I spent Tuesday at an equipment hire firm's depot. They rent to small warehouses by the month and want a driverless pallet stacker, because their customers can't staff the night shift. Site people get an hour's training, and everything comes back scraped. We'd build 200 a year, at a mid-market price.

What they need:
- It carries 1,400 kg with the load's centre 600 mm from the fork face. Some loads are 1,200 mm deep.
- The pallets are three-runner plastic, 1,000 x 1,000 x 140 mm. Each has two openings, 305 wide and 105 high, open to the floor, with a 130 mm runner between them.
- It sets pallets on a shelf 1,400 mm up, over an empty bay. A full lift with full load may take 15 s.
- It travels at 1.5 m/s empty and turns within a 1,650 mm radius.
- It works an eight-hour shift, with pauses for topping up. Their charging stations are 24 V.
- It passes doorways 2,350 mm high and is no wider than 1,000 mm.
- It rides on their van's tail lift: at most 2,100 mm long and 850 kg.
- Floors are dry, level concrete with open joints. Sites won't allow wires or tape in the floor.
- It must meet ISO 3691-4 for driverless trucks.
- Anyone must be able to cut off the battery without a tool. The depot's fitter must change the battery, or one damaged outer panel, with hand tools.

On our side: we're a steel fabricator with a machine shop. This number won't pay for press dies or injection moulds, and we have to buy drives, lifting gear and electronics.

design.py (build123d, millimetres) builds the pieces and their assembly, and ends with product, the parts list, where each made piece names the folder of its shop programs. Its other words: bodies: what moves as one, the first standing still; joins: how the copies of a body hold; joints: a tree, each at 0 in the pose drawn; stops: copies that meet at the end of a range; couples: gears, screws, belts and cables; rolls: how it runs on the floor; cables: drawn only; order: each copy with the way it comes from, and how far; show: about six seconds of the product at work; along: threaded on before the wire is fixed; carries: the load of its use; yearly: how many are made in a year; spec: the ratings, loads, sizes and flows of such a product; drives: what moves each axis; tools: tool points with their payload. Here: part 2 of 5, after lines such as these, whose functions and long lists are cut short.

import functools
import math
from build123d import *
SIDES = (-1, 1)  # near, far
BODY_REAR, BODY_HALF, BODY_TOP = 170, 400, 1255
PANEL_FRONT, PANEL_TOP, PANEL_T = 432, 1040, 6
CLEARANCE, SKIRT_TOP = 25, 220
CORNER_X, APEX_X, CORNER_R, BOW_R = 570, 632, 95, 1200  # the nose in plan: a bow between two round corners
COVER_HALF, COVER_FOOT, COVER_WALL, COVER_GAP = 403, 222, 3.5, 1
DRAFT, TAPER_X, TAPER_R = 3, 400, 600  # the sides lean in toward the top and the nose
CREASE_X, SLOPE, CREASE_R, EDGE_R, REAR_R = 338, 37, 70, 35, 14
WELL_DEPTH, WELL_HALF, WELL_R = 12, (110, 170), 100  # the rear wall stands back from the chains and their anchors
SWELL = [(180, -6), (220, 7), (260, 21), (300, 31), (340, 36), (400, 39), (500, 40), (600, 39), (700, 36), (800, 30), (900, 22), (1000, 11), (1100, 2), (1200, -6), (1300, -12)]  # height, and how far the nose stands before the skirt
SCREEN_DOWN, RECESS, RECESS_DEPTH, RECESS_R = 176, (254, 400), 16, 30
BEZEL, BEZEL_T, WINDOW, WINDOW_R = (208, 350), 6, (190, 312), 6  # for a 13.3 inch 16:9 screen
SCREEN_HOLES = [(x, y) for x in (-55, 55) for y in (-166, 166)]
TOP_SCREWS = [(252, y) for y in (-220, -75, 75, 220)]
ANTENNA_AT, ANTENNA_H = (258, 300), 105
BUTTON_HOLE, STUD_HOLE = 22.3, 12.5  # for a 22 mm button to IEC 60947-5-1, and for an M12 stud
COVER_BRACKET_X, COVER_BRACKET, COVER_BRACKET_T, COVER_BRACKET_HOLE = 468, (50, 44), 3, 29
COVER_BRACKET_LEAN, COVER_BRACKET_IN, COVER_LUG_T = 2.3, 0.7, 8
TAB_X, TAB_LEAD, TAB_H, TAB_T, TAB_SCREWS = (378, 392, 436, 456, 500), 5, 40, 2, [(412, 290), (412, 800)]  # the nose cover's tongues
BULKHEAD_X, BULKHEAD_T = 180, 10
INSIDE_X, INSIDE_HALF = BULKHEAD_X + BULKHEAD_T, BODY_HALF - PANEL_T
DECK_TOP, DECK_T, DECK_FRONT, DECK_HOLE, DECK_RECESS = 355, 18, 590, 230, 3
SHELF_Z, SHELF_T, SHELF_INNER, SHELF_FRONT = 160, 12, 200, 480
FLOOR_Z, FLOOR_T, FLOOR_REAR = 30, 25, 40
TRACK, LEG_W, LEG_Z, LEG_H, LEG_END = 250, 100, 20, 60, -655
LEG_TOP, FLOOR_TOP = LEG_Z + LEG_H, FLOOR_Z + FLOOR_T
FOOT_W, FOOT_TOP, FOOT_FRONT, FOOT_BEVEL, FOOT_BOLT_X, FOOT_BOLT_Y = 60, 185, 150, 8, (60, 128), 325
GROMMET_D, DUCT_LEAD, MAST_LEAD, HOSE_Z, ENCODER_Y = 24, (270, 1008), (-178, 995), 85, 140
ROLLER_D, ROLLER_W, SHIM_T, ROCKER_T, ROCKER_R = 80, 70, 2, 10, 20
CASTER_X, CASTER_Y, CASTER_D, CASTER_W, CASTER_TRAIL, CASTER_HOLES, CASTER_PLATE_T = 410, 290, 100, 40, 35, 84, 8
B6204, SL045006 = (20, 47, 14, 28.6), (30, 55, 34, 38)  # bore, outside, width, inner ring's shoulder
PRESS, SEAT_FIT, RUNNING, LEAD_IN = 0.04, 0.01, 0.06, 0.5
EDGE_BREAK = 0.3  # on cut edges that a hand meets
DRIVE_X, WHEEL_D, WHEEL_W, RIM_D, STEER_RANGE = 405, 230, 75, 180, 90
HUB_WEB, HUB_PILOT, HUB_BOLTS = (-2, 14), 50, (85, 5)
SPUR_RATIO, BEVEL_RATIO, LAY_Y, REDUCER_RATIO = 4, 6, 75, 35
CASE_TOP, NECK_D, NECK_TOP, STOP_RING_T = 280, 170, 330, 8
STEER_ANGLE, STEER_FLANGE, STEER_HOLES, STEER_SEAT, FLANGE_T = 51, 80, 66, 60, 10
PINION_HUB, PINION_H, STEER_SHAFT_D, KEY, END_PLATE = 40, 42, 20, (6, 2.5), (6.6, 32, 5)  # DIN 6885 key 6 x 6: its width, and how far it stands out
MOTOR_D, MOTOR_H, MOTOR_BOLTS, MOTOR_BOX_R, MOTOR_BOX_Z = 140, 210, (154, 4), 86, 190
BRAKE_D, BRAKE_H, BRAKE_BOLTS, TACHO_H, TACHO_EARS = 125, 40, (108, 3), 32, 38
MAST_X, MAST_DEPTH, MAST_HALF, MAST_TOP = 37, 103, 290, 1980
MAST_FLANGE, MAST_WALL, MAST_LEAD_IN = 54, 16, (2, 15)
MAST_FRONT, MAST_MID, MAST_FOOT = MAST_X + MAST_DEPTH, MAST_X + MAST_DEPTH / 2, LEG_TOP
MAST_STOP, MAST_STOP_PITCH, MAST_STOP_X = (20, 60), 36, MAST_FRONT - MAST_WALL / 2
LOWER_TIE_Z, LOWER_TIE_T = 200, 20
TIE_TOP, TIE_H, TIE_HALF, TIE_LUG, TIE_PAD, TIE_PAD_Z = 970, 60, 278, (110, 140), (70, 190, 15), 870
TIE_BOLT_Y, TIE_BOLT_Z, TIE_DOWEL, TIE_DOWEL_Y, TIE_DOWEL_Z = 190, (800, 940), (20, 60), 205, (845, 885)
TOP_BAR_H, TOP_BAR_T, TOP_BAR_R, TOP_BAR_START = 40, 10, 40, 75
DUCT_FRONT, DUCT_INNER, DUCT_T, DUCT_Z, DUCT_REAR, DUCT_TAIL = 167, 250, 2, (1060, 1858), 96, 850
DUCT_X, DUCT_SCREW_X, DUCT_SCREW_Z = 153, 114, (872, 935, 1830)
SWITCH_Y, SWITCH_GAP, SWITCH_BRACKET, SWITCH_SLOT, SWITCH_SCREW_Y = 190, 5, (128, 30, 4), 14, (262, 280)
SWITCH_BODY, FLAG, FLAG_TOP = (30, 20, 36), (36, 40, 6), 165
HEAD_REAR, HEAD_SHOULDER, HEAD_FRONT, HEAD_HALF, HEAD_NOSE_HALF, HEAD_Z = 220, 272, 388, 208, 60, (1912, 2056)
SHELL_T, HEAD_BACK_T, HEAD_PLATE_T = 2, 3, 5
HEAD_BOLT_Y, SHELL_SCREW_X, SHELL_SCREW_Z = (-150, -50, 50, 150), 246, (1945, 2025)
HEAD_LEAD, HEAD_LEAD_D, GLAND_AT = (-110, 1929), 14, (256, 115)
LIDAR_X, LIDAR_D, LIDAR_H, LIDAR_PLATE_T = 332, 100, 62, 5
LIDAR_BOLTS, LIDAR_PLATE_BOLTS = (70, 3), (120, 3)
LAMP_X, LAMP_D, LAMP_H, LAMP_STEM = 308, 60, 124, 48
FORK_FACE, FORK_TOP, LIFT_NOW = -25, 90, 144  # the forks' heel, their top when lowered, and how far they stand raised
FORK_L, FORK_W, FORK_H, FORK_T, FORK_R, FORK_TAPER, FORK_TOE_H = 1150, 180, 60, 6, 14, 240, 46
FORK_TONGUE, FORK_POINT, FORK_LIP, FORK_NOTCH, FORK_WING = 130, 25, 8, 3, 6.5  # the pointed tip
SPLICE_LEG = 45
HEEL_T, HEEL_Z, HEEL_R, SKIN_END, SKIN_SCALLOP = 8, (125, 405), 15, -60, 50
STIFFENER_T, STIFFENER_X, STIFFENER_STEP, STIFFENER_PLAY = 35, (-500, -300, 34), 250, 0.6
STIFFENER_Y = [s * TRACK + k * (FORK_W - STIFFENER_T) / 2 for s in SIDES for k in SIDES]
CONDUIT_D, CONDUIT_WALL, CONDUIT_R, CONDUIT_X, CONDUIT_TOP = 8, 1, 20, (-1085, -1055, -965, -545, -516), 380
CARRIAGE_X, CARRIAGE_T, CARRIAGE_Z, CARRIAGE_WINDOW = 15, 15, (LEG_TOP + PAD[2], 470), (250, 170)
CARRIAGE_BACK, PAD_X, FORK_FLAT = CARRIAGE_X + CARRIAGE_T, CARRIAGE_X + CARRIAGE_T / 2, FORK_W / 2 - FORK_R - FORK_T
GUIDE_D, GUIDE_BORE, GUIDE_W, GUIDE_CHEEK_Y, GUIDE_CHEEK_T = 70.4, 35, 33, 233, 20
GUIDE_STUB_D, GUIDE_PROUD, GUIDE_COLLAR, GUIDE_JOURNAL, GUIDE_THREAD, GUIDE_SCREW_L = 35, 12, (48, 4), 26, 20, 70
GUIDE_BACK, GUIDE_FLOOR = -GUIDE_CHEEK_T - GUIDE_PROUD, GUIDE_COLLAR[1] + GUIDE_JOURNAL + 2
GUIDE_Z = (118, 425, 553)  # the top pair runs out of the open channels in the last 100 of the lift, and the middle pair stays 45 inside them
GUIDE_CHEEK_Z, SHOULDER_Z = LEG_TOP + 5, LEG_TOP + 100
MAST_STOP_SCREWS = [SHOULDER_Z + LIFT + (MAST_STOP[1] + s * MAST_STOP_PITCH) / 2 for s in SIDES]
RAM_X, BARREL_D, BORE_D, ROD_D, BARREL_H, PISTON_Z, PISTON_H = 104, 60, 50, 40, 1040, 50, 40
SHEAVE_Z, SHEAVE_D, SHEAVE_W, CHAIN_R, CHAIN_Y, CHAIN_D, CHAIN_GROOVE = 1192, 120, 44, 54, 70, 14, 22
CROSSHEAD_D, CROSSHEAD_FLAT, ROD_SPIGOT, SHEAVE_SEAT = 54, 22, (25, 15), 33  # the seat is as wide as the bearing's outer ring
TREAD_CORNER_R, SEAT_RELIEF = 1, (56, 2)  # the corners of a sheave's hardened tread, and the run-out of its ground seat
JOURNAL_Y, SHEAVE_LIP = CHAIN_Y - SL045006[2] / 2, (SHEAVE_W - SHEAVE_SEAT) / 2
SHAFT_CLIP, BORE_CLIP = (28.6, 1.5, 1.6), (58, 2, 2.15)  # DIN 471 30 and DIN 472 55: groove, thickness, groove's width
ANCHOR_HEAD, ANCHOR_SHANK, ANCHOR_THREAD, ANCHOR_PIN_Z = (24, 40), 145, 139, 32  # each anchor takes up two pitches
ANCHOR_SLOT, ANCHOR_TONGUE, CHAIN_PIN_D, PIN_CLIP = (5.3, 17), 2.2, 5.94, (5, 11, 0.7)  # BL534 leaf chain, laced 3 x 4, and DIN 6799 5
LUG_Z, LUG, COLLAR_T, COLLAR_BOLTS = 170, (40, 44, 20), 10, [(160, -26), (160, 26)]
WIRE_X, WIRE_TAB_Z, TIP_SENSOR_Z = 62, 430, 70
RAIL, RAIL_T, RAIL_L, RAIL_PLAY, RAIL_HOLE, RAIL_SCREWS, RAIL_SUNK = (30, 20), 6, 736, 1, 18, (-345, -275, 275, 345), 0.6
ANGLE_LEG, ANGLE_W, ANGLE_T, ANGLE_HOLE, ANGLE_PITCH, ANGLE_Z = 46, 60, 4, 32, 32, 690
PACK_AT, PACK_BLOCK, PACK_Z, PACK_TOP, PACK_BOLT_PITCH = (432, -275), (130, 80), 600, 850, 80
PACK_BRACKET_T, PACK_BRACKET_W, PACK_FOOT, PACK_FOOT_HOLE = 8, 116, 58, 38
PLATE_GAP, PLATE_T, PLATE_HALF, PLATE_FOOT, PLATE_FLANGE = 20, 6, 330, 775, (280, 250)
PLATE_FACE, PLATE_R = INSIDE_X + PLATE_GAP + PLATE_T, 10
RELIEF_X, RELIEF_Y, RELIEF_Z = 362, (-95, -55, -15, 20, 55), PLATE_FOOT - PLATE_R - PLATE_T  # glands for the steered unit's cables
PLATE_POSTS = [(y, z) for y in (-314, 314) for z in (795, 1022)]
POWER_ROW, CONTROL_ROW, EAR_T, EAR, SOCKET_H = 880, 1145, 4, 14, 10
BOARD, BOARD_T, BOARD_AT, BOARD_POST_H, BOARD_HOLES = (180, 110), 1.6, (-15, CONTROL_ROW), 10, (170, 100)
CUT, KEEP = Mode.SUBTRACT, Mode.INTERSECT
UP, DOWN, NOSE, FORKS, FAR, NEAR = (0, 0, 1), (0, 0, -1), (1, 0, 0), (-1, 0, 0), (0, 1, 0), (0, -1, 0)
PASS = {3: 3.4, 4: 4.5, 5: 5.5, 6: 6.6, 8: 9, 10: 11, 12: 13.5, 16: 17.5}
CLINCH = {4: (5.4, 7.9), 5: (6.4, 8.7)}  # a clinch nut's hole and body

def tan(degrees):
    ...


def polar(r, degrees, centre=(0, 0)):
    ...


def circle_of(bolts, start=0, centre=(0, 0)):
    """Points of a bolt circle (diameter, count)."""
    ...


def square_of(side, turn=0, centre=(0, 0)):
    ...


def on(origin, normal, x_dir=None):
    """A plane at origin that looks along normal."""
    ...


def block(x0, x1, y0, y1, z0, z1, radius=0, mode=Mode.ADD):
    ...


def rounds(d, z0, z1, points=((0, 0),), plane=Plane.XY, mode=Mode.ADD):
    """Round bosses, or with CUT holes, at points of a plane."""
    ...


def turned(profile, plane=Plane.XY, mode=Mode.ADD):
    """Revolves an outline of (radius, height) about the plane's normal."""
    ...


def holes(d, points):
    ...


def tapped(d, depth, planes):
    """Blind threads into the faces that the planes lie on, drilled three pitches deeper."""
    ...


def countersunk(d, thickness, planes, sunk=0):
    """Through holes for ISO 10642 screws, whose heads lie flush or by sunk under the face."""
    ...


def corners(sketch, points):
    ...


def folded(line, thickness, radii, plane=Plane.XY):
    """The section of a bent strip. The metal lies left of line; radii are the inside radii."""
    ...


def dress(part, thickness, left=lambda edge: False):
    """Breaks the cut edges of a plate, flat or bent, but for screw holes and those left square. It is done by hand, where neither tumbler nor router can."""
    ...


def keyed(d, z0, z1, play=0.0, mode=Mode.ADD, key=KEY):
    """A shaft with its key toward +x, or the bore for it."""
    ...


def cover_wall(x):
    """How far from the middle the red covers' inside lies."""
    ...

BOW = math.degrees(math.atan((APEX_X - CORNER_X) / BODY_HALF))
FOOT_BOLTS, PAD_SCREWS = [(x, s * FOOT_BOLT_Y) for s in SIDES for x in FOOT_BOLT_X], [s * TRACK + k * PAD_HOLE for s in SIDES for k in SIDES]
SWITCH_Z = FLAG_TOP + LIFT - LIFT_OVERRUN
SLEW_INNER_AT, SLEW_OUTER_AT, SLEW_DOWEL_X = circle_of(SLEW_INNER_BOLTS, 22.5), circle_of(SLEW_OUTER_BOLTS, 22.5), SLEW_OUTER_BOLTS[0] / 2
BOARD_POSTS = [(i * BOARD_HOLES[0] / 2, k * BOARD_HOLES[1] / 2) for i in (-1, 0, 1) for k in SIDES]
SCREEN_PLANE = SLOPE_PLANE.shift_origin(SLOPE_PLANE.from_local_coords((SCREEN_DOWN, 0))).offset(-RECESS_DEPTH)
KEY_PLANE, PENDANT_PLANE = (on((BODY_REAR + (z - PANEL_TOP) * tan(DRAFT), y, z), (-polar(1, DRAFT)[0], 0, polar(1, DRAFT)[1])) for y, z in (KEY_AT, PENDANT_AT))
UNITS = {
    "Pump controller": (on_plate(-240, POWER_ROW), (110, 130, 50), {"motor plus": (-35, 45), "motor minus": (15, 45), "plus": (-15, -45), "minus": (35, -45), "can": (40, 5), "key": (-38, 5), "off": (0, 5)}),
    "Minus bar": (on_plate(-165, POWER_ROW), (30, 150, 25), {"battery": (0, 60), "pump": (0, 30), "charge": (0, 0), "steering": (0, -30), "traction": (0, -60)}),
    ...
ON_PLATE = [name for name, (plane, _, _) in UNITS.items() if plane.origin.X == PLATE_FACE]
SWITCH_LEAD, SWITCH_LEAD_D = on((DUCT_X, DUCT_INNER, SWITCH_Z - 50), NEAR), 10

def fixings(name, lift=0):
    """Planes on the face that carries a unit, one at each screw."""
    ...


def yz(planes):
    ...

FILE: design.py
# ---------------------------------------------------------------- mast
def upright():
    """The near upright: a rolled mast channel, with its back at y = 0. At its top both tracks open out to lead the upper rollers back in, and the sawn rim is broken by hand."""
    track, top, (flare, lead) = MAST_DEPTH / 2 - MAST_WALL, MAST_TOP - MAST_FOOT, MAST_LEAD_IN
    with BuildSketch() as channel:
        Rectangle(MAST_DEPTH, MAST_FLANGE, align=(Align.CENTER, Align.MIN))
        with Locations((0, MAST_WALL)):
            Rectangle(MAST_DEPTH - 2 * MAST_WALL, MAST_FLANGE, align=(Align.CENTER, Align.MIN), mode=CUT)
    extrude(channel.sketch, top)
    with BuildSketch(Plane.XZ.offset(-MAST_FLANGE)) as mouth:
        Polygon((-track, top - lead), (track, top - lead), (track + flare, top), (-track - flare, top), align=None)
    extrude(mouth.sketch, MAST_FLANGE - MAST_WALL, mode=CUT)
    chamfer(faces().sort_by(Axis.Z)[-1].edges(), EDGE_BREAK)
    tapped(8, 18, [on((MAST_STOP_X - MAST_MID, MAST_FLANGE, z - MAST_FOOT), FAR) for z in MAST_STOP_SCREWS])
    tapped(6, 9, [on((DUCT_SCREW_X - MAST_MID, 0, z - MAST_FOOT), NEAR) for z in DUCT_SCREW_Z])


def make_near_upright():
    with BuildPart() as part:
        upright()
    return part.part


def make_far_upright():
    with BuildPart() as part:
        upright()
        mirror(about=Plane.YZ, mode=Mode.REPLACE)
    return part.part


def make_mast_stop():
    """Stops a guide cheek's shoulder against the relief valve's full pressure; with it off, the carriage lifts out."""
    side, length = MAST_STOP
    with BuildPart() as part:
        block(-side / 2, side / 2, -length / 2, length / 2, 0, side)
        rounds(PASS[8], 0, side, [(0, s * MAST_STOP_PITCH / 2) for s in SIDES], mode=CUT)
    return part.part


def make_mast_foot():
    """Welded all round on the upright's web, and bevelled where the web leaves no land; its lower seam is ground flush. The near one stands upside down."""
    with BuildPart() as part:
        block(FLOOR_REAR, FOOT_FRONT, MAST_HALF, MAST_HALF + FOOT_W, 0, FOOT_TOP - LEG_TOP)
        chamfer(part.faces().sort_by(Axis.Y)[0].edges().sort_by(Axis.X)[:3], FOOT_BEVEL)
        rounds(PASS[16], 0, FOOT_TOP - LEG_TOP, [(x, FOOT_BOLT_Y) for x in FOOT_BOLT_X], mode=CUT)
    return part.part


def make_mast_tie():
    """Takes the pull of both chains, and holds the mast to the bulkhead."""
    with BuildPart() as part:
        block(MAST_FRONT, BULKHEAD_X, -TIE_HALF, TIE_HALF, TIE_TOP - TIE_H, TIE_TOP)
        rounds(PASS[16], TIE_TOP - TIE_H, TIE_TOP, [(RAM_X + CHAIN_R, s * CHAIN_Y) for s in SIDES], mode=CUT)
        rounds(PASS[12], MAST_FRONT, BULKHEAD_X, [(s * TIE_BOLT_Y, TIE_BOLT_Z[1]) for s in SIDES], Plane.YZ, CUT)
        tapped(8, 18, [on((*p, TIE_TOP), UP) for p in COLLAR_BOLTS])
        tapped(4, 10, fixings("Mast socket"))
    return part.part


def make_tie_lug():
    """Carries the tie on down its upright. Two dowels take the shear into the bulkhead; their holes are reamed through lug, bulkhead and pad with the mast bolted on."""
    (w, h), t = TIE_LUG, BULKHEAD_X - MAST_FRONT
    with BuildPart() as part:
        block(TIE_HALF - w, TIE_HALF, TIE_TOP - TIE_H - h, TIE_TOP - TIE_H, -t / 2, t / 2)
        rounds(PASS[12], -t / 2, t / 2, [(TIE_BOLT_Y, TIE_BOLT_Z[0])], mode=CUT)
        rounds(TIE_DOWEL[0], -t / 2, t / 2, [(TIE_DOWEL_Y, z) for z in TIE_DOWEL_Z], mode=CUT)
    return part.part


def make_lower_tie():
    """Holds the uprights' feet at the spacing that the welding jig gave them."""
    with BuildPart() as part:
        block(0, LOWER_TIE_T, -TIE_HALF, TIE_HALF, 0, TIE_H)
    return part.part


def make_top_bar():
    half = MAST_HALF + TOP_BAR_T
    with BuildPart() as part:
        extrude(folded([(TOP_BAR_START, -half), (HEAD_REAR, -half), (HEAD_REAR, half), (TOP_BAR_START, half)], TOP_BAR_T, [TOP_BAR_R] * 2), TOP_BAR_H)
        rounds(PASS[8], HEAD_REAR - TOP_BAR_T, HEAD_REAR, [(y, TOP_BAR_H / 2) for y in HEAD_BOLT_Y], Plane.YZ, CUT)
    return part.part


def duct():
    """The far duct: a channel on the upright's nose side, with a long leg on its web."""
    outer = MAST_HALF + DUCT_T
    extrude(folded([(MAST_FRONT + 1, DUCT_INNER), (DUCT_FRONT, DUCT_INNER), (DUCT_FRONT, outer), (DUCT_REAR, outer)], DUCT_T, [DUCT_T] * 2, Plane.XY.offset(DUCT_Z[0])), DUCT_Z[1] - DUCT_Z[0])
    block(DUCT_REAR, MAST_FRONT - 6, MAST_HALF, outer, DUCT_TAIL, DUCT_Z[0])
    rounds(PASS[6], -outer, -MAST_HALF, [(DUCT_SCREW_X, z) for z in DUCT_SCREW_Z], Plane.XZ, CUT)


def make_far_duct(dressed=True):
    with BuildPart() as part:
        duct()
        rounds(CLINCH[4][0], DUCT_FRONT - DUCT_T, DUCT_FRONT, [(y, SWITCH_Z) for y in SWITCH_SCREW_Y], Plane.YZ, CUT)
        rounds(SWITCH_LEAD_D, -DUCT_T, 0, plane=SWITCH_LEAD, mode=CUT)
        if dressed:
            dress(part, DUCT_T)
    return part.part


def make_switch_bracket():
    """Holds the lift switch clear of the upright, facing the carriage's flag; its slots set the height of the trip."""
    length, height, t = SWITCH_BRACKET
    with BuildPart() as part:
        with BuildSketch():
            with Locations((MAST_HALF - length / 2, SWITCH_Z)):
                RectangleRounded(length, height, 4)
            with Locations(*[(y, SWITCH_Z) for y in SWITCH_SCREW_Y]):
                SlotOverall(SWITCH_SLOT, PASS[4], rotation=90, mode=CUT)
            holes(4, yz(fixings("Lift switch")))
        extrude(amount=t)
    return part.part


def make_near_duct(dressed=True):
    with BuildPart() as part:
        duct()
        mirror(about=Plane.XZ, mode=Mode.REPLACE)
        if dressed:
            dress(part, DUCT_T)
    return part.part


# ---------------------------------------------------------------- head
def head_line(inset=0):
    slant = math.degrees(math.atan2(HEAD_HALF - HEAD_NOSE_HALF, HEAD_FRONT - HEAD_SHOULDER))
    side = [(HEAD_REAR, HEAD_HALF - inset), (HEAD_SHOULDER - inset * tan(slant / 2), HEAD_HALF - inset), (HEAD_FRONT - inset, HEAD_NOSE_HALF - inset * tan(45 - slant / 2))]
    return [(x, -y) for x, y in side] + side[::-1]


def make_head_shell(dressed=True):
    with BuildPart() as part:
        extrude(folded(head_line(), SHELL_T, [8] * 4, Plane.XY.offset(HEAD_Z[0])), HEAD_Z[1] - HEAD_Z[0])
        rounds(PASS[5], -HEAD_HALF, HEAD_HALF, [(SHELL_SCREW_X, z) for z in SHELL_SCREW_Z], Plane.XZ, CUT)
        if dressed:
            dress(part, SHELL_T)
    return part.part


def make_head_back():
    half, tip = HEAD_HALF - SHELL_T, SHELL_SCREW_X + 14
    with BuildPart() as part:
        extrude(folded([(tip, half), (HEAD_REAR, half), (HEAD_REAR, -half), (tip, -half)], HEAD_BACK_T, [HEAD_BACK_T] * 2, Plane.XY.offset(HEAD_Z[0] + HEAD_PLATE_T)), HEAD_Z[1] - HEAD_Z[0] - 2 * HEAD_PLATE_T)
        rounds(CLINCH[5][0], -half, half, [(SHELL_SCREW_X, z) for z in SHELL_SCREW_Z], Plane.XZ, CUT)
        rounds(PASS[8], HEAD_REAR, HEAD_REAR + HEAD_BACK_T, [(y, MAST_TOP - TOP_BAR_H / 2) for y in HEAD_BOLT_Y], Plane.YZ, CUT)
        rounds(HEAD_LEAD_D, HEAD_REAR, HEAD_REAR + HEAD_BACK_T, [HEAD_LEAD], Plane.YZ, CUT)
    return part.part


def head_plate():
    line = head_line(SHELL_T + 0.5)
    with BuildSketch() as outline:
        Polygon(*line, align=None)
        fillet(corners(outline, line[1:-1]), 8)
    extrude(outline.sketch, HEAD_PLATE_T)


def make_head_top():
    with BuildPart() as part:
        head_plate()
        rounds(5, 0, HEAD_PLATE_T, circle_of(LIDAR_PLATE_BOLTS, 60, (LIDAR_X, 0)), mode=CUT)
        rounds(24, 0, HEAD_PLATE_T, [(LIDAR_X, 0)], mode=CUT)
    return part.part


def make_head_floor(dressed=True):
    with BuildPart() as part:
        head_plate()
        rounds(16.5, 0, HEAD_PLATE_T, [(LAMP_X, 0)], mode=CUT)
        rounds(12, 0, HEAD_PLATE_T, [GLAND_AT], mode=CUT)
        if dressed:
            dress(part, HEAD_PLATE_T)
    return part.part


def make_lidar_plate():
    with BuildPart() as part:
        with BuildSketch():
            Circle(LIDAR_D / 2)
            with PolarLocations(LIDAR_PLATE_BOLTS[0] / 2 - 10, 3, 60):
                SlotCenterToCenter(20, 18)
            holes(PASS[5], circle_of(LIDAR_PLATE_BOLTS, 60))
            holes(24, [(0, 0)])
        extrude(amount=LIDAR_PLATE_T)
        countersunk(5, LIDAR_PLATE_T, [on((*p, 0), DOWN) for p in circle_of(LIDAR_BOLTS)])
    return part.part


# ---------------------------------------------------------------- carriage, drawn fully lowered
FORK_TIP = FORK_FACE - FORK_L


def make_fork(dressed=True):
    """An inverted channel that lowers over its leg. Toward the heel only its top runs on, between the stiffeners; at the tip two short flanges lead in to its full width."""
    half, inner, low, toe, start = FORK_W / 2, FORK_W / 2 - STIFFENER_T, FORK_TOP - FORK_H, FORK_TOP - FORK_TOE_H, FORK_TIP + FORK_TONGUE
    edge, reach = [(start, FORK_FLAT), (FORK_TIP + FORK_LIP, FORK_POINT), (FORK_TIP, FORK_POINT - FORK_LIP)], FORK_R + FORK_T
    with BuildPart() as part:
        extrude(folded([(half, low), (half, FORK_TOP), (-half, FORK_TOP), (-half, low)], FORK_T, [FORK_R] * 2, Plane.YZ.offset(start)), STIFFENER_X[0] - start)
        with BuildSketch(Plane.XZ):
            Polygon((start, low), (start + FORK_TAPER, low), (start, toe), align=None)
        extrude(amount=half, both=True, mode=CUT)
        block(STIFFENER_X[0], SKIN_END, -inner, inner, FORK_TOP - FORK_T, FORK_TOP)
        rounds(2 * SKIN_SCALLOP, FORK_TOP - FORK_T, FORK_TOP, [(SKIN_END, 0)], mode=CUT)
        with BuildSketch(Plane.XY.offset(FORK_TOP - FORK_T)):
            Polygon(*edge, *[(x, -y) for x, y in edge[::-1]], align=None)
        extrude(amount=FORK_T)
        for s in SIDES:
            root, point = (Vector(x, s * y) for x, y in edge[:2])
            way = (point - root).normalized()
            flange = Plane(root + way * FORK_NOTCH, way.cross(Vector(0, 0, s)), way * -s)
            extrude(folded([(reach, toe), (reach, FORK_TOP), (-FORK_T, FORK_TOP)], FORK_T, [FORK_R], flange), (point - root).length - FORK_NOTCH, dir=way)
            with BuildSketch(flange) as wing:
                Polygon((FORK_R, toe), (reach, toe), (reach, FORK_TOP - reach - FORK_NOTCH), (FORK_R, FORK_TOP - reach - FORK_NOTCH), align=None)
            extrude(wing.sketch, FORK_WING, dir=-way)
        if dressed:
            dress(part, FORK_T, lambda edge: edge.length < FORK_NOTCH + 1)  # the relief notches stay square
    return part.part


def make_fork_nose():
    """Closes the tip between its flanges, and carries the sensor."""
    with BuildPart() as part:
        with BuildSketch() as outline:
            with Locations((0, FORK_TOP - FORK_T)):
                Rectangle(2 * (FORK_POINT + FORK_R + 1), FORK_TOE_H - FORK_T, align=(Align.CENTER, Align.MAX))
            fillet(outline.vertices().group_by(Axis.Y)[-1], FORK_R + 1)
            holes(12, [(0, TIP_SENSOR_Z)])
        extrude(amount=FORK_T)
    return part.part


TIP_ANGLE = math.degrees(math.atan2(FORK_FLAT - FORK_POINT, FORK_TONGUE - FORK_LIP))
SPLICE_X, SPLICE_H = FORK_TIP + FORK_TONGUE - FORK_R * tan(TIP_ANGLE / 2), FORK_TOE_H - FORK_T - FORK_R


def make_fork_splice():
    """Welded inside a fork's web and its tip's flange, it backs the butt weld between them and carries the tip's moment across."""
    with BuildPart() as part:
        extrude(folded([(SPLICE_LEG, 0), (0, 0), polar(SPLICE_LEG, 180 + TIP_ANGLE)], FORK_T, [FORK_R]), SPLICE_H / 2, both=True)
    return part.part


def conduit_way(side):
    """From the tip sensor along the fork's outer web, past the bogie, on between stiffener and leg, and up behind the heel plate."""
    r = CONDUIT_D / 2
    under, low, web, beside, heel = FORK_TOP - FORK_T - r, FORK_TOP - FORK_T - FORK_R - 2, FORK_W / 2 - FORK_T - r, FORK_W / 2 - STIFFENER_T - r, FORK_FACE + HEEL_T + r
    way = [*zip(CONDUIT_X, (0, 0, web, web, beside), (under, under, low, low, under)), (heel, beside, under), (heel, beside, CONDUIT_TOP)]
    return [(x, side * (TRACK + y), z) for x, y, z in way]


def conduit(side):
    """A tube for the tip sensor's lead, tacked into its fork."""
    points = conduit_way(side)
    with BuildLine() as way:
        FilletPolyline(*points, radius=CONDUIT_R)
    with BuildSketch(on(points[0], NOSE)) as section:
        Circle(CONDUIT_D / 2)
        Circle(CONDUIT_D / 2 - CONDUIT_WALL, mode=CUT)
    sweep(section.sketch, way.line)


def make_near_conduit():
    with BuildPart() as part:
        conduit(-1)
    return part.part


def make_far_conduit():
    with BuildPart() as part:
        conduit(1)
    return part.part


def make_fork_stiffener(dressed=True):
    """An L that is the fork's side from its channel to the heel, and takes the whole moment round the corner; the corner is dressed smooth and carries no weld."""
    end, knee, back = STIFFENER_X
    with BuildPart() as part:
        with BuildSketch() as outline:
            Polygon((end, FORK_TOP), (end, FORK_TOP - FORK_H), (knee, CLEARANCE), (back, CLEARANCE), (back, STIFFENER_STEP),
                    (CARRIAGE_X, STIFFENER_STEP), (CARRIAGE_X, HEEL_Z[1]), (FORK_FACE, HEEL_Z[1]), (FORK_FACE, FORK_TOP), align=None)
            fillet(corners(outline, [(back, CLEARANCE), (FORK_FACE, FORK_TOP), (FORK_FACE, HEEL_Z[1])]), HEEL_R)
            fillet(corners(outline, [(CARRIAGE_X, STIFFENER_STEP)]), 3)
        extrude(amount=STIFFENER_T)
        if dressed:
            dress(part, STIFFENER_T)
    return part.part


def make_heel_plate():
    """Ties a fork's stiffeners above their corners."""
    half = FORK_W / 2 - STIFFENER_T
    with BuildPart() as part:
        block(-half, half, HEEL_Z[0], HEEL_Z[1] - HEEL_R, 0, HEEL_T)
    return part.part


CARRIAGE_LEAD = (-130, UNITS["Junction box"][0].origin.Z)


def make_carriage_plate():
    """The forks' stiffeners run on through its slots."""
    with BuildPart() as part:
        with BuildSketch():
            with Locations((0, sum(CARRIAGE_Z) / 2)):
                RectangleRounded(2 * TRACK + FORK_W, CARRIAGE_Z[1] - CARRIAGE_Z[0], 10)
            with Locations((0, sum(CARRIAGE_Z) / 2 + 18)):
                RectangleRounded(*CARRIAGE_WINDOW, 30, mode=CUT)
            with Locations(*[(y, STIFFENER_STEP + 4) for y in STIFFENER_Y]):
                Rectangle(STIFFENER_T + STIFFENER_PLAY, STIFFENER_STEP, align=(Align.CENTER, Align.MAX), mode=CUT)
            holes(30, [CARRIAGE_LEAD])
            holes(4, yz(fixings("Junction box") + fixings("Pallet sensor")))
        extrude(amount=CARRIAGE_T)
        tapped(5, 14, [on((y, CARRIAGE_Z[0], CARRIAGE_T / 2), NEAR) for y in PAD_SCREWS])
    return part.part


def make_guide_cheek():
    """Carries three mast rollers, in seats that are bored in line once the carriage is welded; its shoulder meets the mast's stop."""
    edge, top = MAST_STOP_X - MAST_STOP[0] / 2 - 3, GUIDE_Z[-1] + 32
    foot, head = (MAST_STOP_X, GUIDE_CHEEK_Z), [(edge, top), (2 * MAST_MID - edge, top)]
    with BuildPart() as part:
        with BuildSketch() as outline:
            Polygon((CARRIAGE_BACK + 12, GUIDE_CHEEK_Z), foot, (MAST_STOP_X, SHOULDER_Z), (edge, SHOULDER_Z), *head,
                    (CARRIAGE_BACK, CARRIAGE_Z[1] - 5), (CARRIAGE_BACK, CARRIAGE_Z[0] + 7), align=None)
            fillet(corners(outline, [foot, *head]), 10)
            fillet(corners(outline, [(edge, SHOULDER_Z)]), 2)
            holes(GUIDE_STUB_D, [(MAST_MID, z) for z in GUIDE_Z])
        extrude(amount=GUIDE_CHEEK_T)
    return part.part


def make_switch_flag():
    """Stands in from the far cheek, and comes before the lift switch's face at the top of the lift."""
    with BuildPart() as part:
        Box(*FLAG, align=(Align.MAX, Align.MAX, Align.MIN))
    return part.part


def make_guide_stub():
    """Pressed through its cheek from outside, it stands out inside for a 10 mm fillet; carries a combined roller, whose side play a screw through it sets."""
    r, journal, tip, step = (GUIDE_STUB_D + PRESS) / 2, (GUIDE_BORE + 2 * SEAT_FIT) / 2, GUIDE_COLLAR[1] + GUIDE_JOURNAL, GUIDE_BACK + GUIDE_THREAD
    with BuildPart() as part:
        turned([(5, GUIDE_BACK), (r - 1, GUIDE_BACK), (r, GUIDE_BACK + 1), (r, 0), (GUIDE_COLLAR[0] / 2, 0), (GUIDE_COLLAR[0] / 2, GUIDE_COLLAR[1]),
                (journal, GUIDE_COLLAR[1]), (journal, tip - 1), (journal - 1, tip), (PASS[10] / 2, tip), (PASS[10] / 2, step), (5, step - (PASS[10] / 2 - 5) * tan(20))])
    return part.part


def make_chain_lug():
    with BuildPart() as part:
        with BuildSketch() as outline:
            Rectangle(LUG[0] + 2, LUG[1], align=(Align.MIN, Align.CENTER))
            fillet(outline.vertices().group_by(Axis.X)[-1], 14)
            holes(PASS[16], [(RAM_X - CHAIN_R - CARRIAGE_BACK, 0)])
        extrude(amount=LUG[2])
    return part.part


def make_wire_tab():
    with BuildPart() as part:
        with BuildSketch() as outline:
            Rectangle(WIRE_X - CARRIAGE_BACK + 12, 24, align=(Align.MIN, Align.CENTER))
            fillet(outline.vertices().group_by(Axis.X)[-1], 8)
            holes(5, [(WIRE_X - CARRIAGE_BACK, 0)])
        extrude(amount=FORK_T)
    return part.part


# ---------------------------------------------------------------- lift
CLIP_Y = JOURNAL_Y + SL045006[2]
JOURNAL_R = (SL045006[0] + SEAT_FIT) / 2
CROSSHEAD_PROFILE = [(CROSSHEAD_D / 2, JOURNAL_Y - 7), (CROSSHEAD_D / 2 - 1, JOURNAL_Y - 6), (18, JOURNAL_Y - 6), (18, JOURNAL_Y), (JOURNAL_R, JOURNAL_Y), (JOURNAL_R, CLIP_Y),
                     (SHAFT_CLIP[0] / 2, CLIP_Y), (SHAFT_CLIP[0] / 2, CLIP_Y + SHAFT_CLIP[2]), (JOURNAL_R, CLIP_Y + SHAFT_CLIP[2]), (JOURNAL_R, CLIP_Y + 4), (JOURNAL_R - 1, CLIP_Y + 5), (0, CLIP_Y + 5)]


def make_crosshead():
    """Lies along z; the rod comes from +y."""
    with BuildPart() as part:
        turned([(r, -z) for r, z in CROSSHEAD_PROFILE[::-1]] + CROSSHEAD_PROFILE)
        for s in SIDES:
            block(-CROSSHEAD_D, CROSSHEAD_D, *sorted((s * CROSSHEAD_FLAT, s * CROSSHEAD_D)), -JOURNAL_Y, JOURNAL_Y, mode=CUT)
        seat = on((0, CROSSHEAD_FLAT, 0), FAR)
        r, depth = ROD_SPIGOT[0] / 2, ROD_SPIGOT[1] + 1
        turned([(0, 0), (r + LEAD_IN, 0), (r, -LEAD_IN), (r, -depth), (0, -depth)], seat, CUT)
        rounds(PASS[12], -CROSSHEAD_D, 0, plane=seat, mode=CUT)
    return part.part


def make_sheave():
    """Runs on one roller bearing, right under the chain. The chain's plates bear on its tread with their edges, so the tread is induction hardened."""
    r, tread, seat, flange, clip = SHEAVE_D / 2, CHAIN_R - CHAIN_D / 2, (SL045006[1] - SEAT_FIT) / 2, (SHEAVE_W - CHAIN_GROOVE) / 2, SHEAVE_LIP + SHEAVE_SEAT
    with BuildPart() as part:
        turned([(seat - 3, 0), (r - 1, 0), (r, 1), (r, flange - LEAD_IN), (r - LEAD_IN, flange), (tread, flange), (tread, SHEAVE_W - flange),
                (r - LEAD_IN, SHEAVE_W - flange), (r, SHEAVE_W - flange + LEAD_IN), (r, SHEAVE_W - 1), (r - 1, SHEAVE_W), (seat + 0.5, SHEAVE_W), (seat, SHEAVE_W - 0.5), (seat, SHEAVE_LIP), (seat - 3, SHEAVE_LIP)])
        fillet([e for e in part.edges().filter_by(GeomType.CIRCLE) if math.isclose(e.radius, tread)], TREAD_CORNER_R)
        rounds(BORE_CLIP[0], clip, clip + BORE_CLIP[2], mode=CUT)
        rounds(SEAT_RELIEF[0], SHEAVE_LIP, SHEAVE_LIP + SEAT_RELIEF[1], mode=CUT)
    return part.part


def make_chain_anchor():
    """Each slot takes a pair of the end link's plates; the nuts set the chain's length."""
    r, h = ANCHOR_HEAD[0] / 2, ANCHOR_HEAD[1]
    with BuildPart() as part:
        turned([(0, -ANCHOR_SHANK), (6.5, -ANCHOR_SHANK), (8, 1.5 - ANCHOR_SHANK), (8, 0), (r - 1, 0), (r, 1), (r, h), (0, h)])
        for s in SIDES:
            block(-r, r, *sorted((s * ANCHOR_TONGUE / 2, s * (ANCHOR_TONGUE / 2 + ANCHOR_SLOT[0]))), h - ANCHOR_SLOT[1], h, mode=CUT)
        rounds(6, -r, r, [(0, ANCHOR_PIN_Z)], Plane.XZ, CUT)
    return part.part


def make_cylinder_collar():
    with BuildPart() as part:
        with BuildSketch() as outline:
            Circle(BARREL_D / 2 + 12)
            Rectangle(BULKHEAD_X - RAM_X - 5, BARREL_D + 24, align=(Align.MIN, Align.CENTER))
            fillet(outline.vertices().group_by(Axis.X)[-1], 8)
            holes(BARREL_D + 1, [(0, 0)])
            holes(PASS[8], [(x - RAM_X, y) for x, y in COLLAR_BOLTS])
        extrude(amount=COLLAR_T)
    return part.part

# ---------------------------------------------------------------- brackets, plate and board
def make_battery_rail():
    """Lies along z; the battery slides on its wide leg."""
    w, h = RAIL
    with BuildPart() as part:
        with BuildSketch():
            Polygon((0, 0), (w, 0), (w, RAIL_T), (RAIL_T, RAIL_T), (RAIL_T, h), (0, h), align=None)
        extrude(amount=RAIL_L / 2, both=True)
        countersunk(5, RAIL_T, [on((RAIL_HOLE, RAIL_T, z), FAR) for z in RAIL_SCREWS], RAIL_SUNK)
    return part.part


def make_battery_angle():
    """Two stay on the near side and take the battery's pins, one locks it at the door, and one stops its lug before it can tip out."""
    with BuildPart() as part:
        extrude(folded([(0, ANGLE_LEG), (0, 0), (ANGLE_LEG, 0)], ANGLE_T, [ANGLE_T]), ANGLE_W / 2, both=True)
        rounds(PASS[8], 0, ANGLE_T, [(ANGLE_HOLE, s * ANGLE_PITCH / 2) for s in SIDES], Plane.YZ, CUT)
        rounds(PASS[8], -ANGLE_T, 0, [(ANGLE_HOLE, s * ANGLE_PITCH / 2) for s in SIDES], Plane.XZ, CUT)
    return part.part


def make_pack_bracket():
    """Its foot lies on y = 0; the power pack hangs on the face x = 0."""
    height = PACK_Z - DECK_TOP
    with BuildPart() as part:
        extrude(folded([(0, height + 30), (0, 0), (PACK_FOOT, 0)], PACK_BRACKET_T, [10]), PACK_BRACKET_W / 2, both=True)
        rounds(PASS[10], 0, PACK_BRACKET_T, [(height, s * PACK_BOLT_PITCH / 2) for s in SIDES], Plane.YZ, CUT)
        rounds(PASS[10], -PACK_BRACKET_T, 0, [(PACK_FOOT_HOLE, s * PACK_BOLT_PITCH / 2) for s in SIDES], Plane.XZ, CUT)
    return part.part


def make_cover_bracket():
    """Bonded inside the top cover by its upright leg; its foot drops over a lug's pin."""
    with BuildPart() as part:
        extrude(folded([polar(COVER_BRACKET[0], 90 - COVER_BRACKET_LEAN), (0, 0), (COVER_BRACKET[1], 0)], COVER_BRACKET_T, [COVER_BRACKET_T]), COVER_BRACKET[0] / 2, both=True)
        rounds(8.5, -COVER_BRACKET_T, 0, [(COVER_BRACKET_HOLE, 0)], Plane.XZ, CUT)
    return part.part


def make_cover_tongue():
    """Bonded inside the nose cover, and slides in behind a side panel; its screw is undone from outside."""
    tip, start, end, glued, front = TAB_X
    with BuildPart() as part:
        extrude(folded([(front, cover_wall(front)), (glued, cover_wall(glued)), (end, INSIDE_HALF), (start, INSIDE_HALF), (tip, INSIDE_HALF - TAB_LEAD)], TAB_T, [TAB_T] * 3), TAB_H / 2, both=True)
        rounds(CLINCH[5][0], -INSIDE_HALF, TAB_T - INSIDE_HALF, [(TAB_SCREWS[0][0], 0)], Plane.XZ, CUT)
    return part.part


def make_electrical_plate():
    """Heat sink and carrier of all controllers; its top flange carries the top cover, and its lower one holds the cables that swing."""
    back, top, shoulder = PLATE_FACE - PLATE_T, BODY_TOP - COVER_WALL, CONTROL_ROW + 82
    face = Plane.YZ.offset(back)
    with BuildPart() as part:
        with BuildSketch(face):
            with Locations((0, PLATE_FOOT)):
                RectangleRounded(2 * PLATE_HALF, shoulder - PLATE_FOOT, 8, align=(Align.CENTER, Align.MIN))
            with Locations(*[(s * (DUCT_LEAD[0] - MAST_LEAD[0]) / 2, (DUCT_LEAD[1] + MAST_LEAD[1]) / 2) for s in SIDES]):
                RectangleRounded(DUCT_LEAD[0] + MAST_LEAD[0] + 38, 46, 15, mode=CUT)
            holes(PASS[6], PLATE_POSTS)
            holes(4, [p for name in ON_PLATE for p in yz(fixings(name))])
            holes(3, [(BOARD_AT[0] + y, BOARD_AT[1] + z) for y, z in BOARD_POSTS])
        extrude(amount=PLATE_T)
        extrude(folded([(PLATE_FLANGE[0], top), (back, top), (back, shoulder)], PLATE_T, [PLATE_R], Plane.XZ), PLATE_FLANGE[1], both=True)
        extrude(folded([(back, PLATE_FOOT + 1), (back, RELIEF_Z), (RELIEF_X + 22, RELIEF_Z)], PLATE_T, [PLATE_R], Plane.XZ.offset(20 - RELIEF_Y[0])), RELIEF_Y[-1] - RELIEF_Y[0] + 40, dir=FAR)
        rounds(16, RELIEF_Z, RELIEF_Z + PLATE_T, [(RELIEF_X, y) for y in RELIEF_Y], mode=CUT)
        rounds(5, top - PLATE_T, top, TOP_SCREWS, mode=CUT)
    return part.part


def make_io_board():
    with BuildPart() as part:
        with BuildSketch():
            Rectangle(*BOARD)
            holes(3.2, BOARD_POSTS)
        extrude(amount=BOARD_T)
    return part.part


# ---------------------------------------------------------------- red covers
def cover_section(k, inset):
    """The covers' outline in plan at the k-th height of SWELL."""
    z, swell = SWELL[k]
    below, above = SWELL[max(k - 1, 0)], SWELL[min(k + 1, len(SWELL) - 1)]
    steep = math.hypot(1, (above[1] - below[1]) / (above[0] - below[0]))
    half = COVER_HALF - max(z - PANEL_TOP, 0) * tan(DRAFT) - inset
    apex = APEX_X + swell - inset * steep / polar(1, BOW)[0]
    y = (half - (apex - TAPER_X) * tan(DRAFT)) / (1 - tan(BOW) * tan(DRAFT))
    side = [(100, half), (TAPER_X, half), (apex - y * tan(BOW), y)]
    with BuildSketch(Plane.XY.offset(z)) as outline:
        Polygon(*[(a, -b) for a, b in side], (apex, 0), *side[::-1], align=None)
        for (a, b), r in ((side[1], TAPER_R), (side[2], CORNER_R - inset), ((apex, 0), BOW_R - inset)):
            fillet(corners(outline, [(a, b), (a, -b)]), r)
    return outline.sketch


def rear_section(inset):
    """All that lies before the leaning rear wall, which has a shallow well behind the chains."""
    shift = inset * tan(math.degrees(math.atan2(WELL_DEPTH, WELL_HALF[1] - WELL_HALF[0])) / 2)
    floor, rim = (inset + WELL_DEPTH, WELL_HALF[0] + shift), (inset, WELL_HALF[1] + shift)
    side = [floor, rim, (inset, 2 * COVER_HALF), (APEX_X, 2 * COVER_HALF)]
    with BuildSketch(on((BODY_REAR, 0, PANEL_TOP), (tan(DRAFT), 0, 1), (1, 0, -tan(DRAFT)))) as outline:
        Polygon(*[(x, -y) for x, y in side], *side[::-1], align=None)
        for (x, y), r in ((floor, WELL_R + inset), (rim, WELL_R - inset)):
            fillet(corners(outline, [(x, y), (x, -y)]), r)
    return outline.sketch


@functools.cache
def cover_body(inset):
    """The red skin as one solid, or with inset the room inside it."""
    top, crease = BODY_TOP - inset, CREASE_X - inset * tan(SLOPE / 2)
    with BuildPart() as part:
        loft([cover_section(k, inset) for k in range(len(SWELL))])
        with BuildSketch(Plane.XZ) as profile:
            Polygon((0, 0), (800, 0), (800, top - (800 - crease) * tan(SLOPE)), (crease, top), (0, top), align=None)
            fillet(corners(profile, [(crease, top)]), CREASE_R - inset)
        extrude(amount=2 * COVER_HALF, both=True, mode=KEEP)
        edges = [e for f in part.faces() if f.center().Z > PANEL_TOP and f.normal_at().Z > 0.7 for e in f.edges()]
        fillet([e for e in edges if sum(e.is_same(other) for other in edges) == 1 and e.center().X > BODY_REAR], EDGE_R - inset)
        extrude(rear_section(inset), 2 * BODY_TOP, both=True, mode=KEEP)
        edges = [e for f in part.faces() if f.normal_at().X < -0.9 for e in f.edges()]
        fillet([e for e in edges if sum(e.is_same(other) for other in edges) == 1 and e.center().Z > DECK_TOP], REAR_R - inset)
    return part.part


@functools.cache
def top_body(inset):
    """The skin's upper part with the screen's bevelled recess."""
    sections = []
    for height, grow in ((RECESS_DEPTH + 2, 2 + inset * math.sqrt(2)), (-inset, inset * tan(22.5) - RECESS_DEPTH)):
        with BuildSketch(SCREEN_PLANE.offset(height)) as outline:
            RectangleRounded(RECESS[0] + 2 * grow, RECESS[1] + 2 * grow, RECESS_R + grow)
        sections.append(outline.sketch)
    with BuildPart() as part:
        add(cover_body(inset))
        split(bisect_by=Plane.XY.offset(PANEL_TOP - 10))
        loft(sections, mode=CUT)
        for height, r in ((RECESS_DEPTH - inset, 10 - inset), (-inset, 6 + inset)):
            local = [(e, SCREEN_PLANE.to_local_coords(e.position_at(0.5))) for e in part.edges()]
            fillet([e for e, p in local if abs(p.Z - height) < 0.01 and abs(p.X) < RECESS[0] / 2 + 4 and abs(p.Y) < RECESS[1] / 2 + 4], r)
    return part.part


def make_top_cover():
    with BuildPart() as part:
        add(top_body(0))
        add(top_body(COVER_WALL), mode=CUT)
        split(bisect_by=Plane.XY.offset(PANEL_TOP + COVER_GAP / 2))
        with BuildSketch(SCREEN_PLANE):
            RectangleRounded(*WINDOW, WINDOW_R)
            with Locations(*SCREEN_HOLES):
                Circle(PASS[4] / 2)
        extrude(amount=2 * COVER_WALL, both=True, mode=CUT)
        rounds(PASS[6], BODY_TOP - 2 * COVER_WALL, BODY_TOP + 1, TOP_SCREWS, mode=CUT)
        rounds(STUD_HOLE, BODY_TOP - 2 * COVER_WALL, BODY_TOP + 1, [ANTENNA_AT], mode=CUT)
        rounds(BUTTON_HOLE, -2 * COVER_WALL, 1, plane=KEY_PLANE, mode=CUT)
        rounds(STUD_HOLE, -2 * COVER_WALL, 1, plane=PENDANT_PLANE, mode=CUT)
    return part.part


def make_nose_cover():
    with BuildPart() as part:
        add(cover_body(0))
        add(cover_body(COVER_WALL), mode=CUT)
        block(PANEL_FRONT + COVER_GAP, 2 * APEX_X, -2 * COVER_HALF, 2 * COVER_HALF, COVER_FOOT, PANEL_TOP, mode=KEEP)
    return part.part


# ---------------------------------------------------------------- standard parts
def hexagon(across_flats, z0, z1, mode=Mode.ADD):
    with BuildSketch(Plane.XY.offset(z0)) as outline:
        RegularPolygon(across_flats / 2, 6, major_radius=False)
    extrude(outline.sketch, z1 - z0, mode=mode)


def shank(d, length):
    end = min(0.12 * d, 0.6)
    return [(0, -length), (d / 2 - end, -length), (d / 2, end - length), (d / 2, 0)]


KEYS = {3: 2.5, 4: 3, 5: 4, 6: 5, 8: 6, 10: 8, 12: 10}
FLATS = {8: 13, 10: 16, 12: 18, 16: 24}


@functools.cache
def cap_screw(d, length):
    r = {3: 5.5, 4: 7, 5: 8.5, 6: 10, 8: 13, 10: 16, 12: 18}[d] / 2
    with BuildPart() as part:
        turned(shank(d, length) + [(r, 0), (r, 0.9 * d), (r - 0.09 * d, d), (0, d)])
        hexagon(KEYS[d], 0.45 * d, d, CUT)
    return part.part


@functools.cache
def button_screw(d, length):
    r, h = {5: 4.75, 6: 5.25}[d], 0.55 * d
    with BuildPart() as part:
        turned(shank(d, length) + [(r, 0), (r, 0.15 * h), (0.9 * r, 0.42 * h), (0.7 * r, 0.75 * h), (0.45 * r, h), (0, h)])
        hexagon(d - 2, 0.4 * h, h, CUT)
    return part.part


@functools.cache
def flat_screw(d, length):
    with BuildPart() as part:
        turned(shank(d, length)[:3] + [(d / 2, -0.62 * d), (1.12 * d, 0), (0, 0)])
        hexagon({4: 2.5, 5: 3, 8: 5, 10: 6, 12: 8}[d], -0.44 * d, 0, CUT)
    return part.part


@functools.cache
def set_screw(d, length):
    with BuildPart() as part:
        turned(shank(d, length) + [(0, 0)])
        hexagon(d / 2, -0.4 * length, 0, CUT)
    return part.part


@functools.cache
def hex_bolt(d, length):
    with BuildPart() as part:
        turned(shank(d, length) + [(0, 0)])
        hexagon(FLATS[d], 0, 0.625 * d)
    return part.part


@functools.cache
def nut(d, height):
    with BuildPart() as part:
        hexagon(FLATS[d], 0, height)
        rounds(d, 0, height, mode=CUT)
    return part.part


@functools.cache
def ring(bore, outside, width):
    with BuildPart() as part:
        rounds(outside, 0, width)
        rounds(bore, 0, width, mode=CUT)
    return part.part


def lock_nut(d, height):
    with BuildPart() as part:
        add(nut(d, height))
        turned([(d / 2, height), (0.76 * d, height), (0.65 * d, height + 0.3 * d), (d / 2, height + 0.3 * d)])
    return part.part


def clinch_nut(d):
    shank, body = (size / 2 for size in CLINCH[d])
    with BuildPart() as part:
        turned([(d / 2, -0.9), (shank, -0.9), (shank, 0), (body, 0), (body, 2), (d / 2, 2)])
    return part.part


def spring_pin(d, length):
    r, bore, end = d / 2 + PRESS, d / 2 - 1.5, d / 10
    with BuildPart() as part:
        turned([(bore, 0), (r - end, 0), (r, end), (r, length - end), (r - end, length), (bore, length)])
        block(0, d, -0.3, 0.3, 0, length, mode=CUT)
    return part.part


def dowel(d, length):
    r, end = d / 2, d / 10
    with BuildPart() as part:
        turned([(0, 0), (r - end, 0), (r, end), (r, length - end), (r - end, length), (0, length)])
    return part.part


def inner_ring(bearing):
    return ring(bearing[0], bearing[3], bearing[2])


def outer_ring(bearing, width=None):
    return ring(bearing[3] + 0.1, bearing[1], width or bearing[2])


def shaft_seal(shaft, outside, width):
    r, rim = shaft / 2, outside / 2
    with BuildPart() as part:
        turned([(r + 1, 0), (rim, 0), (rim, width), (rim - 2, width), (rim - 2, 2), (r + 2.5, 2), (r + 2.5, width), (r + 0.5, width), (r - 0.6, width - 1.5), (r - 0.6, width - 2.5)])
    return part.part


def circlip(bore, outside, thickness, gap=6):
    with BuildPart() as part:
        add(ring(bore, outside, thickness))
        block(0, outside, -gap / 2, gap / 2, 0, thickness, mode=CUT)
    return part.part


def standoff(d, across_flats, height, stud):
    with BuildPart() as part:
        turned(shank(d, stud) + [(0, 0)])
        hexagon(across_flats, 0, height)
        rounds(d, height - 2.2 * d, height, mode=CUT)
    return part.part


def grommet(wall, hole=GROMMET_D):
    r = hole / 2
    with BuildPart() as part:
        turned([(r - 3, -2), (r + 1, -2), (r + 2, 0), (r, 0), (r, wall), (r + 3, wall), (r + 3, wall + 2), (r - 3, wall + 2)])
    return part.part


def tube_bush():
    """Guards a lead at the cut end of its conduit."""
    r = CONDUIT_D / 2 - CONDUIT_WALL + PRESS
    with BuildPart() as part:
        turned([(2.3, -6), (r - 0.3, -6), (r, -5), (r, 0), (CONDUIT_D / 2 - 0.2, 0), (CONDUIT_D / 2 - 0.2, 1.5), (3, 1.5), (2.3, 0.5)])
    return part.part


GLANDS = {12: (15, 22, 7), 16: (19, 25, 10)}  # across flats, height, largest cable


def gland(d):
    flats, height, bore = GLANDS[d]
    with BuildPart() as part:
        hexagon(flats, 0, 3.5)
        turned([(0, -8), (d / 2, -8), (d / 2, 0), (0.4 * flats, 0), (0.4 * flats, 5.5), (0.56 * flats, 5.5), (0.56 * flats, height - 5), (0.4 * flats, height), (0, height)])
        rounds(bore, -8, height, mode=CUT)
    return part.part


# ---------------------------------------------------------------- bought units: wheels
def make_load_roller():
    r, seat, half = ROLLER_D / 2, (B6204[1] - SEAT_FIT) / 2, ROLLER_W / 2
    side = [(r, half - 3), (r - 3, half), (seat + 0.5, half), (seat, half - 0.5), (seat, half - B6204[2]), (seat - 3, half - B6204[2])]
    with BuildPart() as part:
        turned(side + [(a, -z) for a, z in side[::-1]])
    return part.part


def make_tyre():
    r, half = WHEEL_D / 2, WHEEL_W / 2
    with BuildPart() as part:
        turned([(RIM_D / 2, -half), (r - 6, -half), (r, 6 - half), (r, half - 6), (r - 6, half), (RIM_D / 2, half)])
    return part.part


CASTER_AXLE = (-CASTER_TRAIL, CASTER_D / 2 - SHELF_Z)


def make_caster_plate():
    with BuildPart() as part:
        block(-55, 55, -55, 55, -CASTER_PLATE_T, 0, 10)
        rounds(PASS[10], -CASTER_PLATE_T, 0, square_of(CASTER_HOLES), mode=CUT)
        turned([(0, -CASTER_PLATE_T), (38, -CASTER_PLATE_T), (38, -18), (15, -18), (15, -28), (20, -28), (20, -32), (0, -32)])
    return part.part


def make_caster_fork():
    """Swivel head, swing arms and the two springs that preload the wheel."""
    gap = CASTER_W / 2 + 1
    with BuildPart() as part:
        rounds(76, -27.95, -18.05)
        with BuildSketch(Plane.XZ) as arm:
            Polygon((-25, -25), (22, -25), (22, -84), (44, -84), (44, -98), (-30, -124), (-48, -120), (-50, -100), align=None)
        for y in (gap + 5, -gap):
            extrude(arm.sketch.moved(Pos(0, y)), 5, dir=NEAR)
        block(22, 44, -gap, gap, -92, -84)
        block(18, 44, -gap, gap, -27.95, -20)
        for y in (-10.5, 10.5):
            turned([(0, -84)] + [(9.5 - 3 * (k % 2), -84 + 4.5 * k) for k in range(14)] + [(0, -25.5)], Plane.XY.shift_origin((33, y, 0)))
        rounds(20 - RUNNING, -gap, gap, [CASTER_AXLE], Plane.XZ)
        rounds(30 + RUNNING, -28, -18, mode=CUT)
    return part.part


def make_caster_wheel():
    r, half = CASTER_D / 2, CASTER_W / 2
    side = [(r, half - 4), (r - 4, half), (r - 14, half), (r - 16, half - 8), (22, half - 8), (20, half + 0.9), (10, half + 0.9)]
    with BuildPart() as part:
        turned(side + [(a, -z) for a, z in side[::-1]])
    return part.part


# ---------------------------------------------------------------- bought units: drive, drawn about the steering axis
AXLE = on((0, 0, WHEEL_D / 2), FAR)
LAY = Plane.XY.shift_origin((0, LAY_Y, 0))
B6208, B6006, OUTPUT_SEAL, INPUT_SEAL = (40, 80, 18), (30, 55, 13), (40, 62, 6), (30, 47, 7)
OUTPUT_BEARINGS_Y, OUTPUT_SEAL_Y, SHAFT_BEARINGS, INPUT_SEAL_Z = (38, 106), 32, [(LAY_Y, 204), (LAY_Y, 263), (0, 263)], 290
SPUR_Z, SPUR_R, CROWN_R, MOTOR_SHAFT_END = (245, 259), LAY_Y / (1 + SPUR_RATIO), 72, 270
MOTOR_BEARINGS_Z = (6, 190)
MOTOR_TOP = NECK_TOP + MOTOR_H


def make_gearbox_case():
    with BuildPart() as part:
        turned([(0, OUTPUT_SEAL_Y), (50, OUTPUT_SEAL_Y), (54, 46), (84, 46), (90, 52), (90, 108), (52, 130), (0, 130)], AXLE)
        rounds(68, 150, 240, plane=LAY)
        rounds(224, 238, CASE_TOP)
        rounds(142, 238, CASE_TOP, plane=LAY)
        turned([(0, CASE_TOP), (NECK_D / 2 - 0.03, CASE_TOP), (NECK_D / 2 - 0.03, NECK_TOP - 1), (NECK_D / 2 - 1, NECK_TOP), (0, NECK_TOP)])
        rounds(160, 56, 104, plane=AXLE, mode=CUT)
        rounds(50, 56, 126, plane=AXLE, mode=CUT)
        rounds(42, 185, 278, plane=LAY, mode=CUT)
        rounds(128, SPUR_Z[0] - 2, SPUR_Z[1] + 2, plane=LAY, mode=CUT)
        rounds(40, SPUR_Z[0] - 2, NECK_TOP, mode=CUT)
        rounds(70, 304, NECK_TOP, mode=CUT)
        for y in OUTPUT_BEARINGS_Y:
            rounds(B6208[1], y, y + B6208[2], plane=AXLE, mode=CUT)
        for y, z in SHAFT_BEARINGS:
            rounds(B6006[1], z, z + B6006[2], [(0, y)], mode=CUT)
        rounds(OUTPUT_SEAL[1], OUTPUT_SEAL_Y, OUTPUT_SEAL_Y + OUTPUT_SEAL[2], plane=AXLE, mode=CUT)
        rounds(INPUT_SEAL[1], INPUT_SEAL_Z, INPUT_SEAL_Z + INPUT_SEAL[2], mode=CUT)
        rounds(8, CASE_TOP - 16, CASE_TOP, SLEW_INNER_AT, mode=CUT)
        rounds(6, NECK_TOP - 14, NECK_TOP, circle_of(MOTOR_BOLTS, 45), mode=CUT)
    return part.part


def make_output_shaft():
    r, pilot = (B6208[0] - RUNNING) / 2, (HUB_PILOT - RUNNING) / 2
    with BuildPart() as part:
        turned([(0, 2), (pilot - 1, 2), (pilot, 3), (pilot, HUB_WEB[1]), (55, HUB_WEB[1]), (55, 28), (r, 28), (r, 56.1), (24, 56.1), (24, 92), (50, 92),
                (50, LAY_Y + 50 / BEVEL_RATIO + 0.5), (CROWN_R, LAY_Y + CROWN_R / BEVEL_RATIO + 0.5), (CROWN_R, 101), (24, 101), (24, 105.9), (r, 105.9), (r, 124), (0, 124)], AXLE)
        rounds(10, HUB_WEB[1], 28, circle_of(HUB_BOLTS), AXLE, CUT)
    return part.part


def make_lay_shaft():
    """Bevel pinion and spur wheel."""
    r, z, wheel = (B6006[0] - RUNNING) / 2, WHEEL_D / 2, SPUR_R * SPUR_RATIO - 0.3
    with BuildPart() as part:
        turned([(0, z + 50), (50 / BEVEL_RATIO, z + 50), (CROWN_R / BEVEL_RATIO, z + CROWN_R), (r, z + CROWN_R + 6), (r, 217.1), (18, 217.1), (18, SPUR_Z[0]),
                (wheel, SPUR_Z[0]), (wheel, SPUR_Z[1]), (18, SPUR_Z[1]), (18, 262.9), (r, 262.9), (r, 276), (0, 276)], LAY)
    return part.part


def make_input_pinion():
    r = (B6006[0] - RUNNING) / 2
    with BuildPart() as part:
        turned([(0, SPUR_Z[0]), (SPUR_R - 0.3, SPUR_Z[0]), (SPUR_R - 0.3, SPUR_Z[1]), (18, SPUR_Z[1] + 2), (18, 262.9), (r, 262.9), (r, 276.1), (18, 276.1), (18, 282), (r, 282), (r, 304), (0, 304)])
        keyed(STEER_SHAFT_D, MOTOR_SHAFT_END - 2, 304, 0.2, CUT)
    return part.part


def make_traction_stator():
    r = MOTOR_D / 2
    with BuildPart() as part:
        turned([(0, -4), (34, -4), (34.97, -3), (34.97, 0), (83, 0), (83, FLANGE_T), (r, FLANGE_T), (r, 30), (r - 3, 30), (r - 3, 170), (r, 170), (r, MOTOR_H), (0, MOTOR_H)])
        block(r - 12, MOTOR_BOX_R + 18, -36, 36, MOTOR_BOX_Z - 50, MOTOR_BOX_Z, 6)
        rounds(16, MOTOR_BOX_Z, MOTOR_BOX_Z + SOCKET_H, [(MOTOR_BOX_R, y) for y in (-22, 0, 22)])
        rounds(81, 24, 186, mode=CUT)
        rounds(26, -4, MOTOR_H, mode=CUT)
        for z in MOTOR_BEARINGS_Z:
            rounds(B6204[1], z, z + B6204[2], mode=CUT)
        rounds(PASS[6], 0, FLANGE_T, circle_of(MOTOR_BOLTS, 45), mode=CUT)
        rounds(6, MOTOR_H - 14, MOTOR_H, circle_of(BRAKE_BOLTS, 60), mode=CUT)
    return part.part


def make_traction_rotor():
    d, end, top = B6204[0] - RUNNING, MOTOR_SHAFT_END - NECK_TOP, MOTOR_H + BRAKE_H + TACHO_H
    with BuildPart() as part:
        keyed(B6204[0], end, end + 32)
        turned([(0, end), (d / 2, end), (d / 2, 20.1), (12, 20.1), (12, 40), (40, 40), (40, 170), (12, 170), (12, 189.9), (d / 2, 189.9), (d / 2, MOTOR_H + 1),
                (8, MOTOR_H + 1), (8, MOTOR_H + 20), (5, MOTOR_H + 20), (5, top - 8), (0, top - 8)])
        block(0, 8 + KEY[1] - 0.6, -KEY[0] / 2, KEY[0] / 2, MOTOR_H + 1, MOTOR_H + 20)
        block(4, 5, -5, 5, MOTOR_H + BRAKE_H, top, mode=CUT)
    return part.part


def make_brake():
    r = BRAKE_D / 2
    with BuildPart() as part:
        turned([(46, 0), (r, 0), (r, 9), (r - 2, 9), (r - 2, 11), (r, 11), (r, BRAKE_H), (16, BRAKE_H), (16, 9.3), (46, 9.3)])
        rounds(12, r - 5, r + SOCKET_H, [(0, 25)], Plane.YZ)
        rounds(PASS[6], 0, BRAKE_H, circle_of(BRAKE_BOLTS, 60), mode=CUT)
        rounds(4, BRAKE_H - 9, BRAKE_H, [(0, s * TACHO_EARS) for s in SIDES], mode=CUT)
    return part.part


def make_brake_disc():
    with BuildPart() as part:
        turned([(0, 1), (45, 1), (45, 9), (15, 9), (15, 20), (0, 20)])
        keyed(16, 1, 20, mode=CUT)
    return part.part
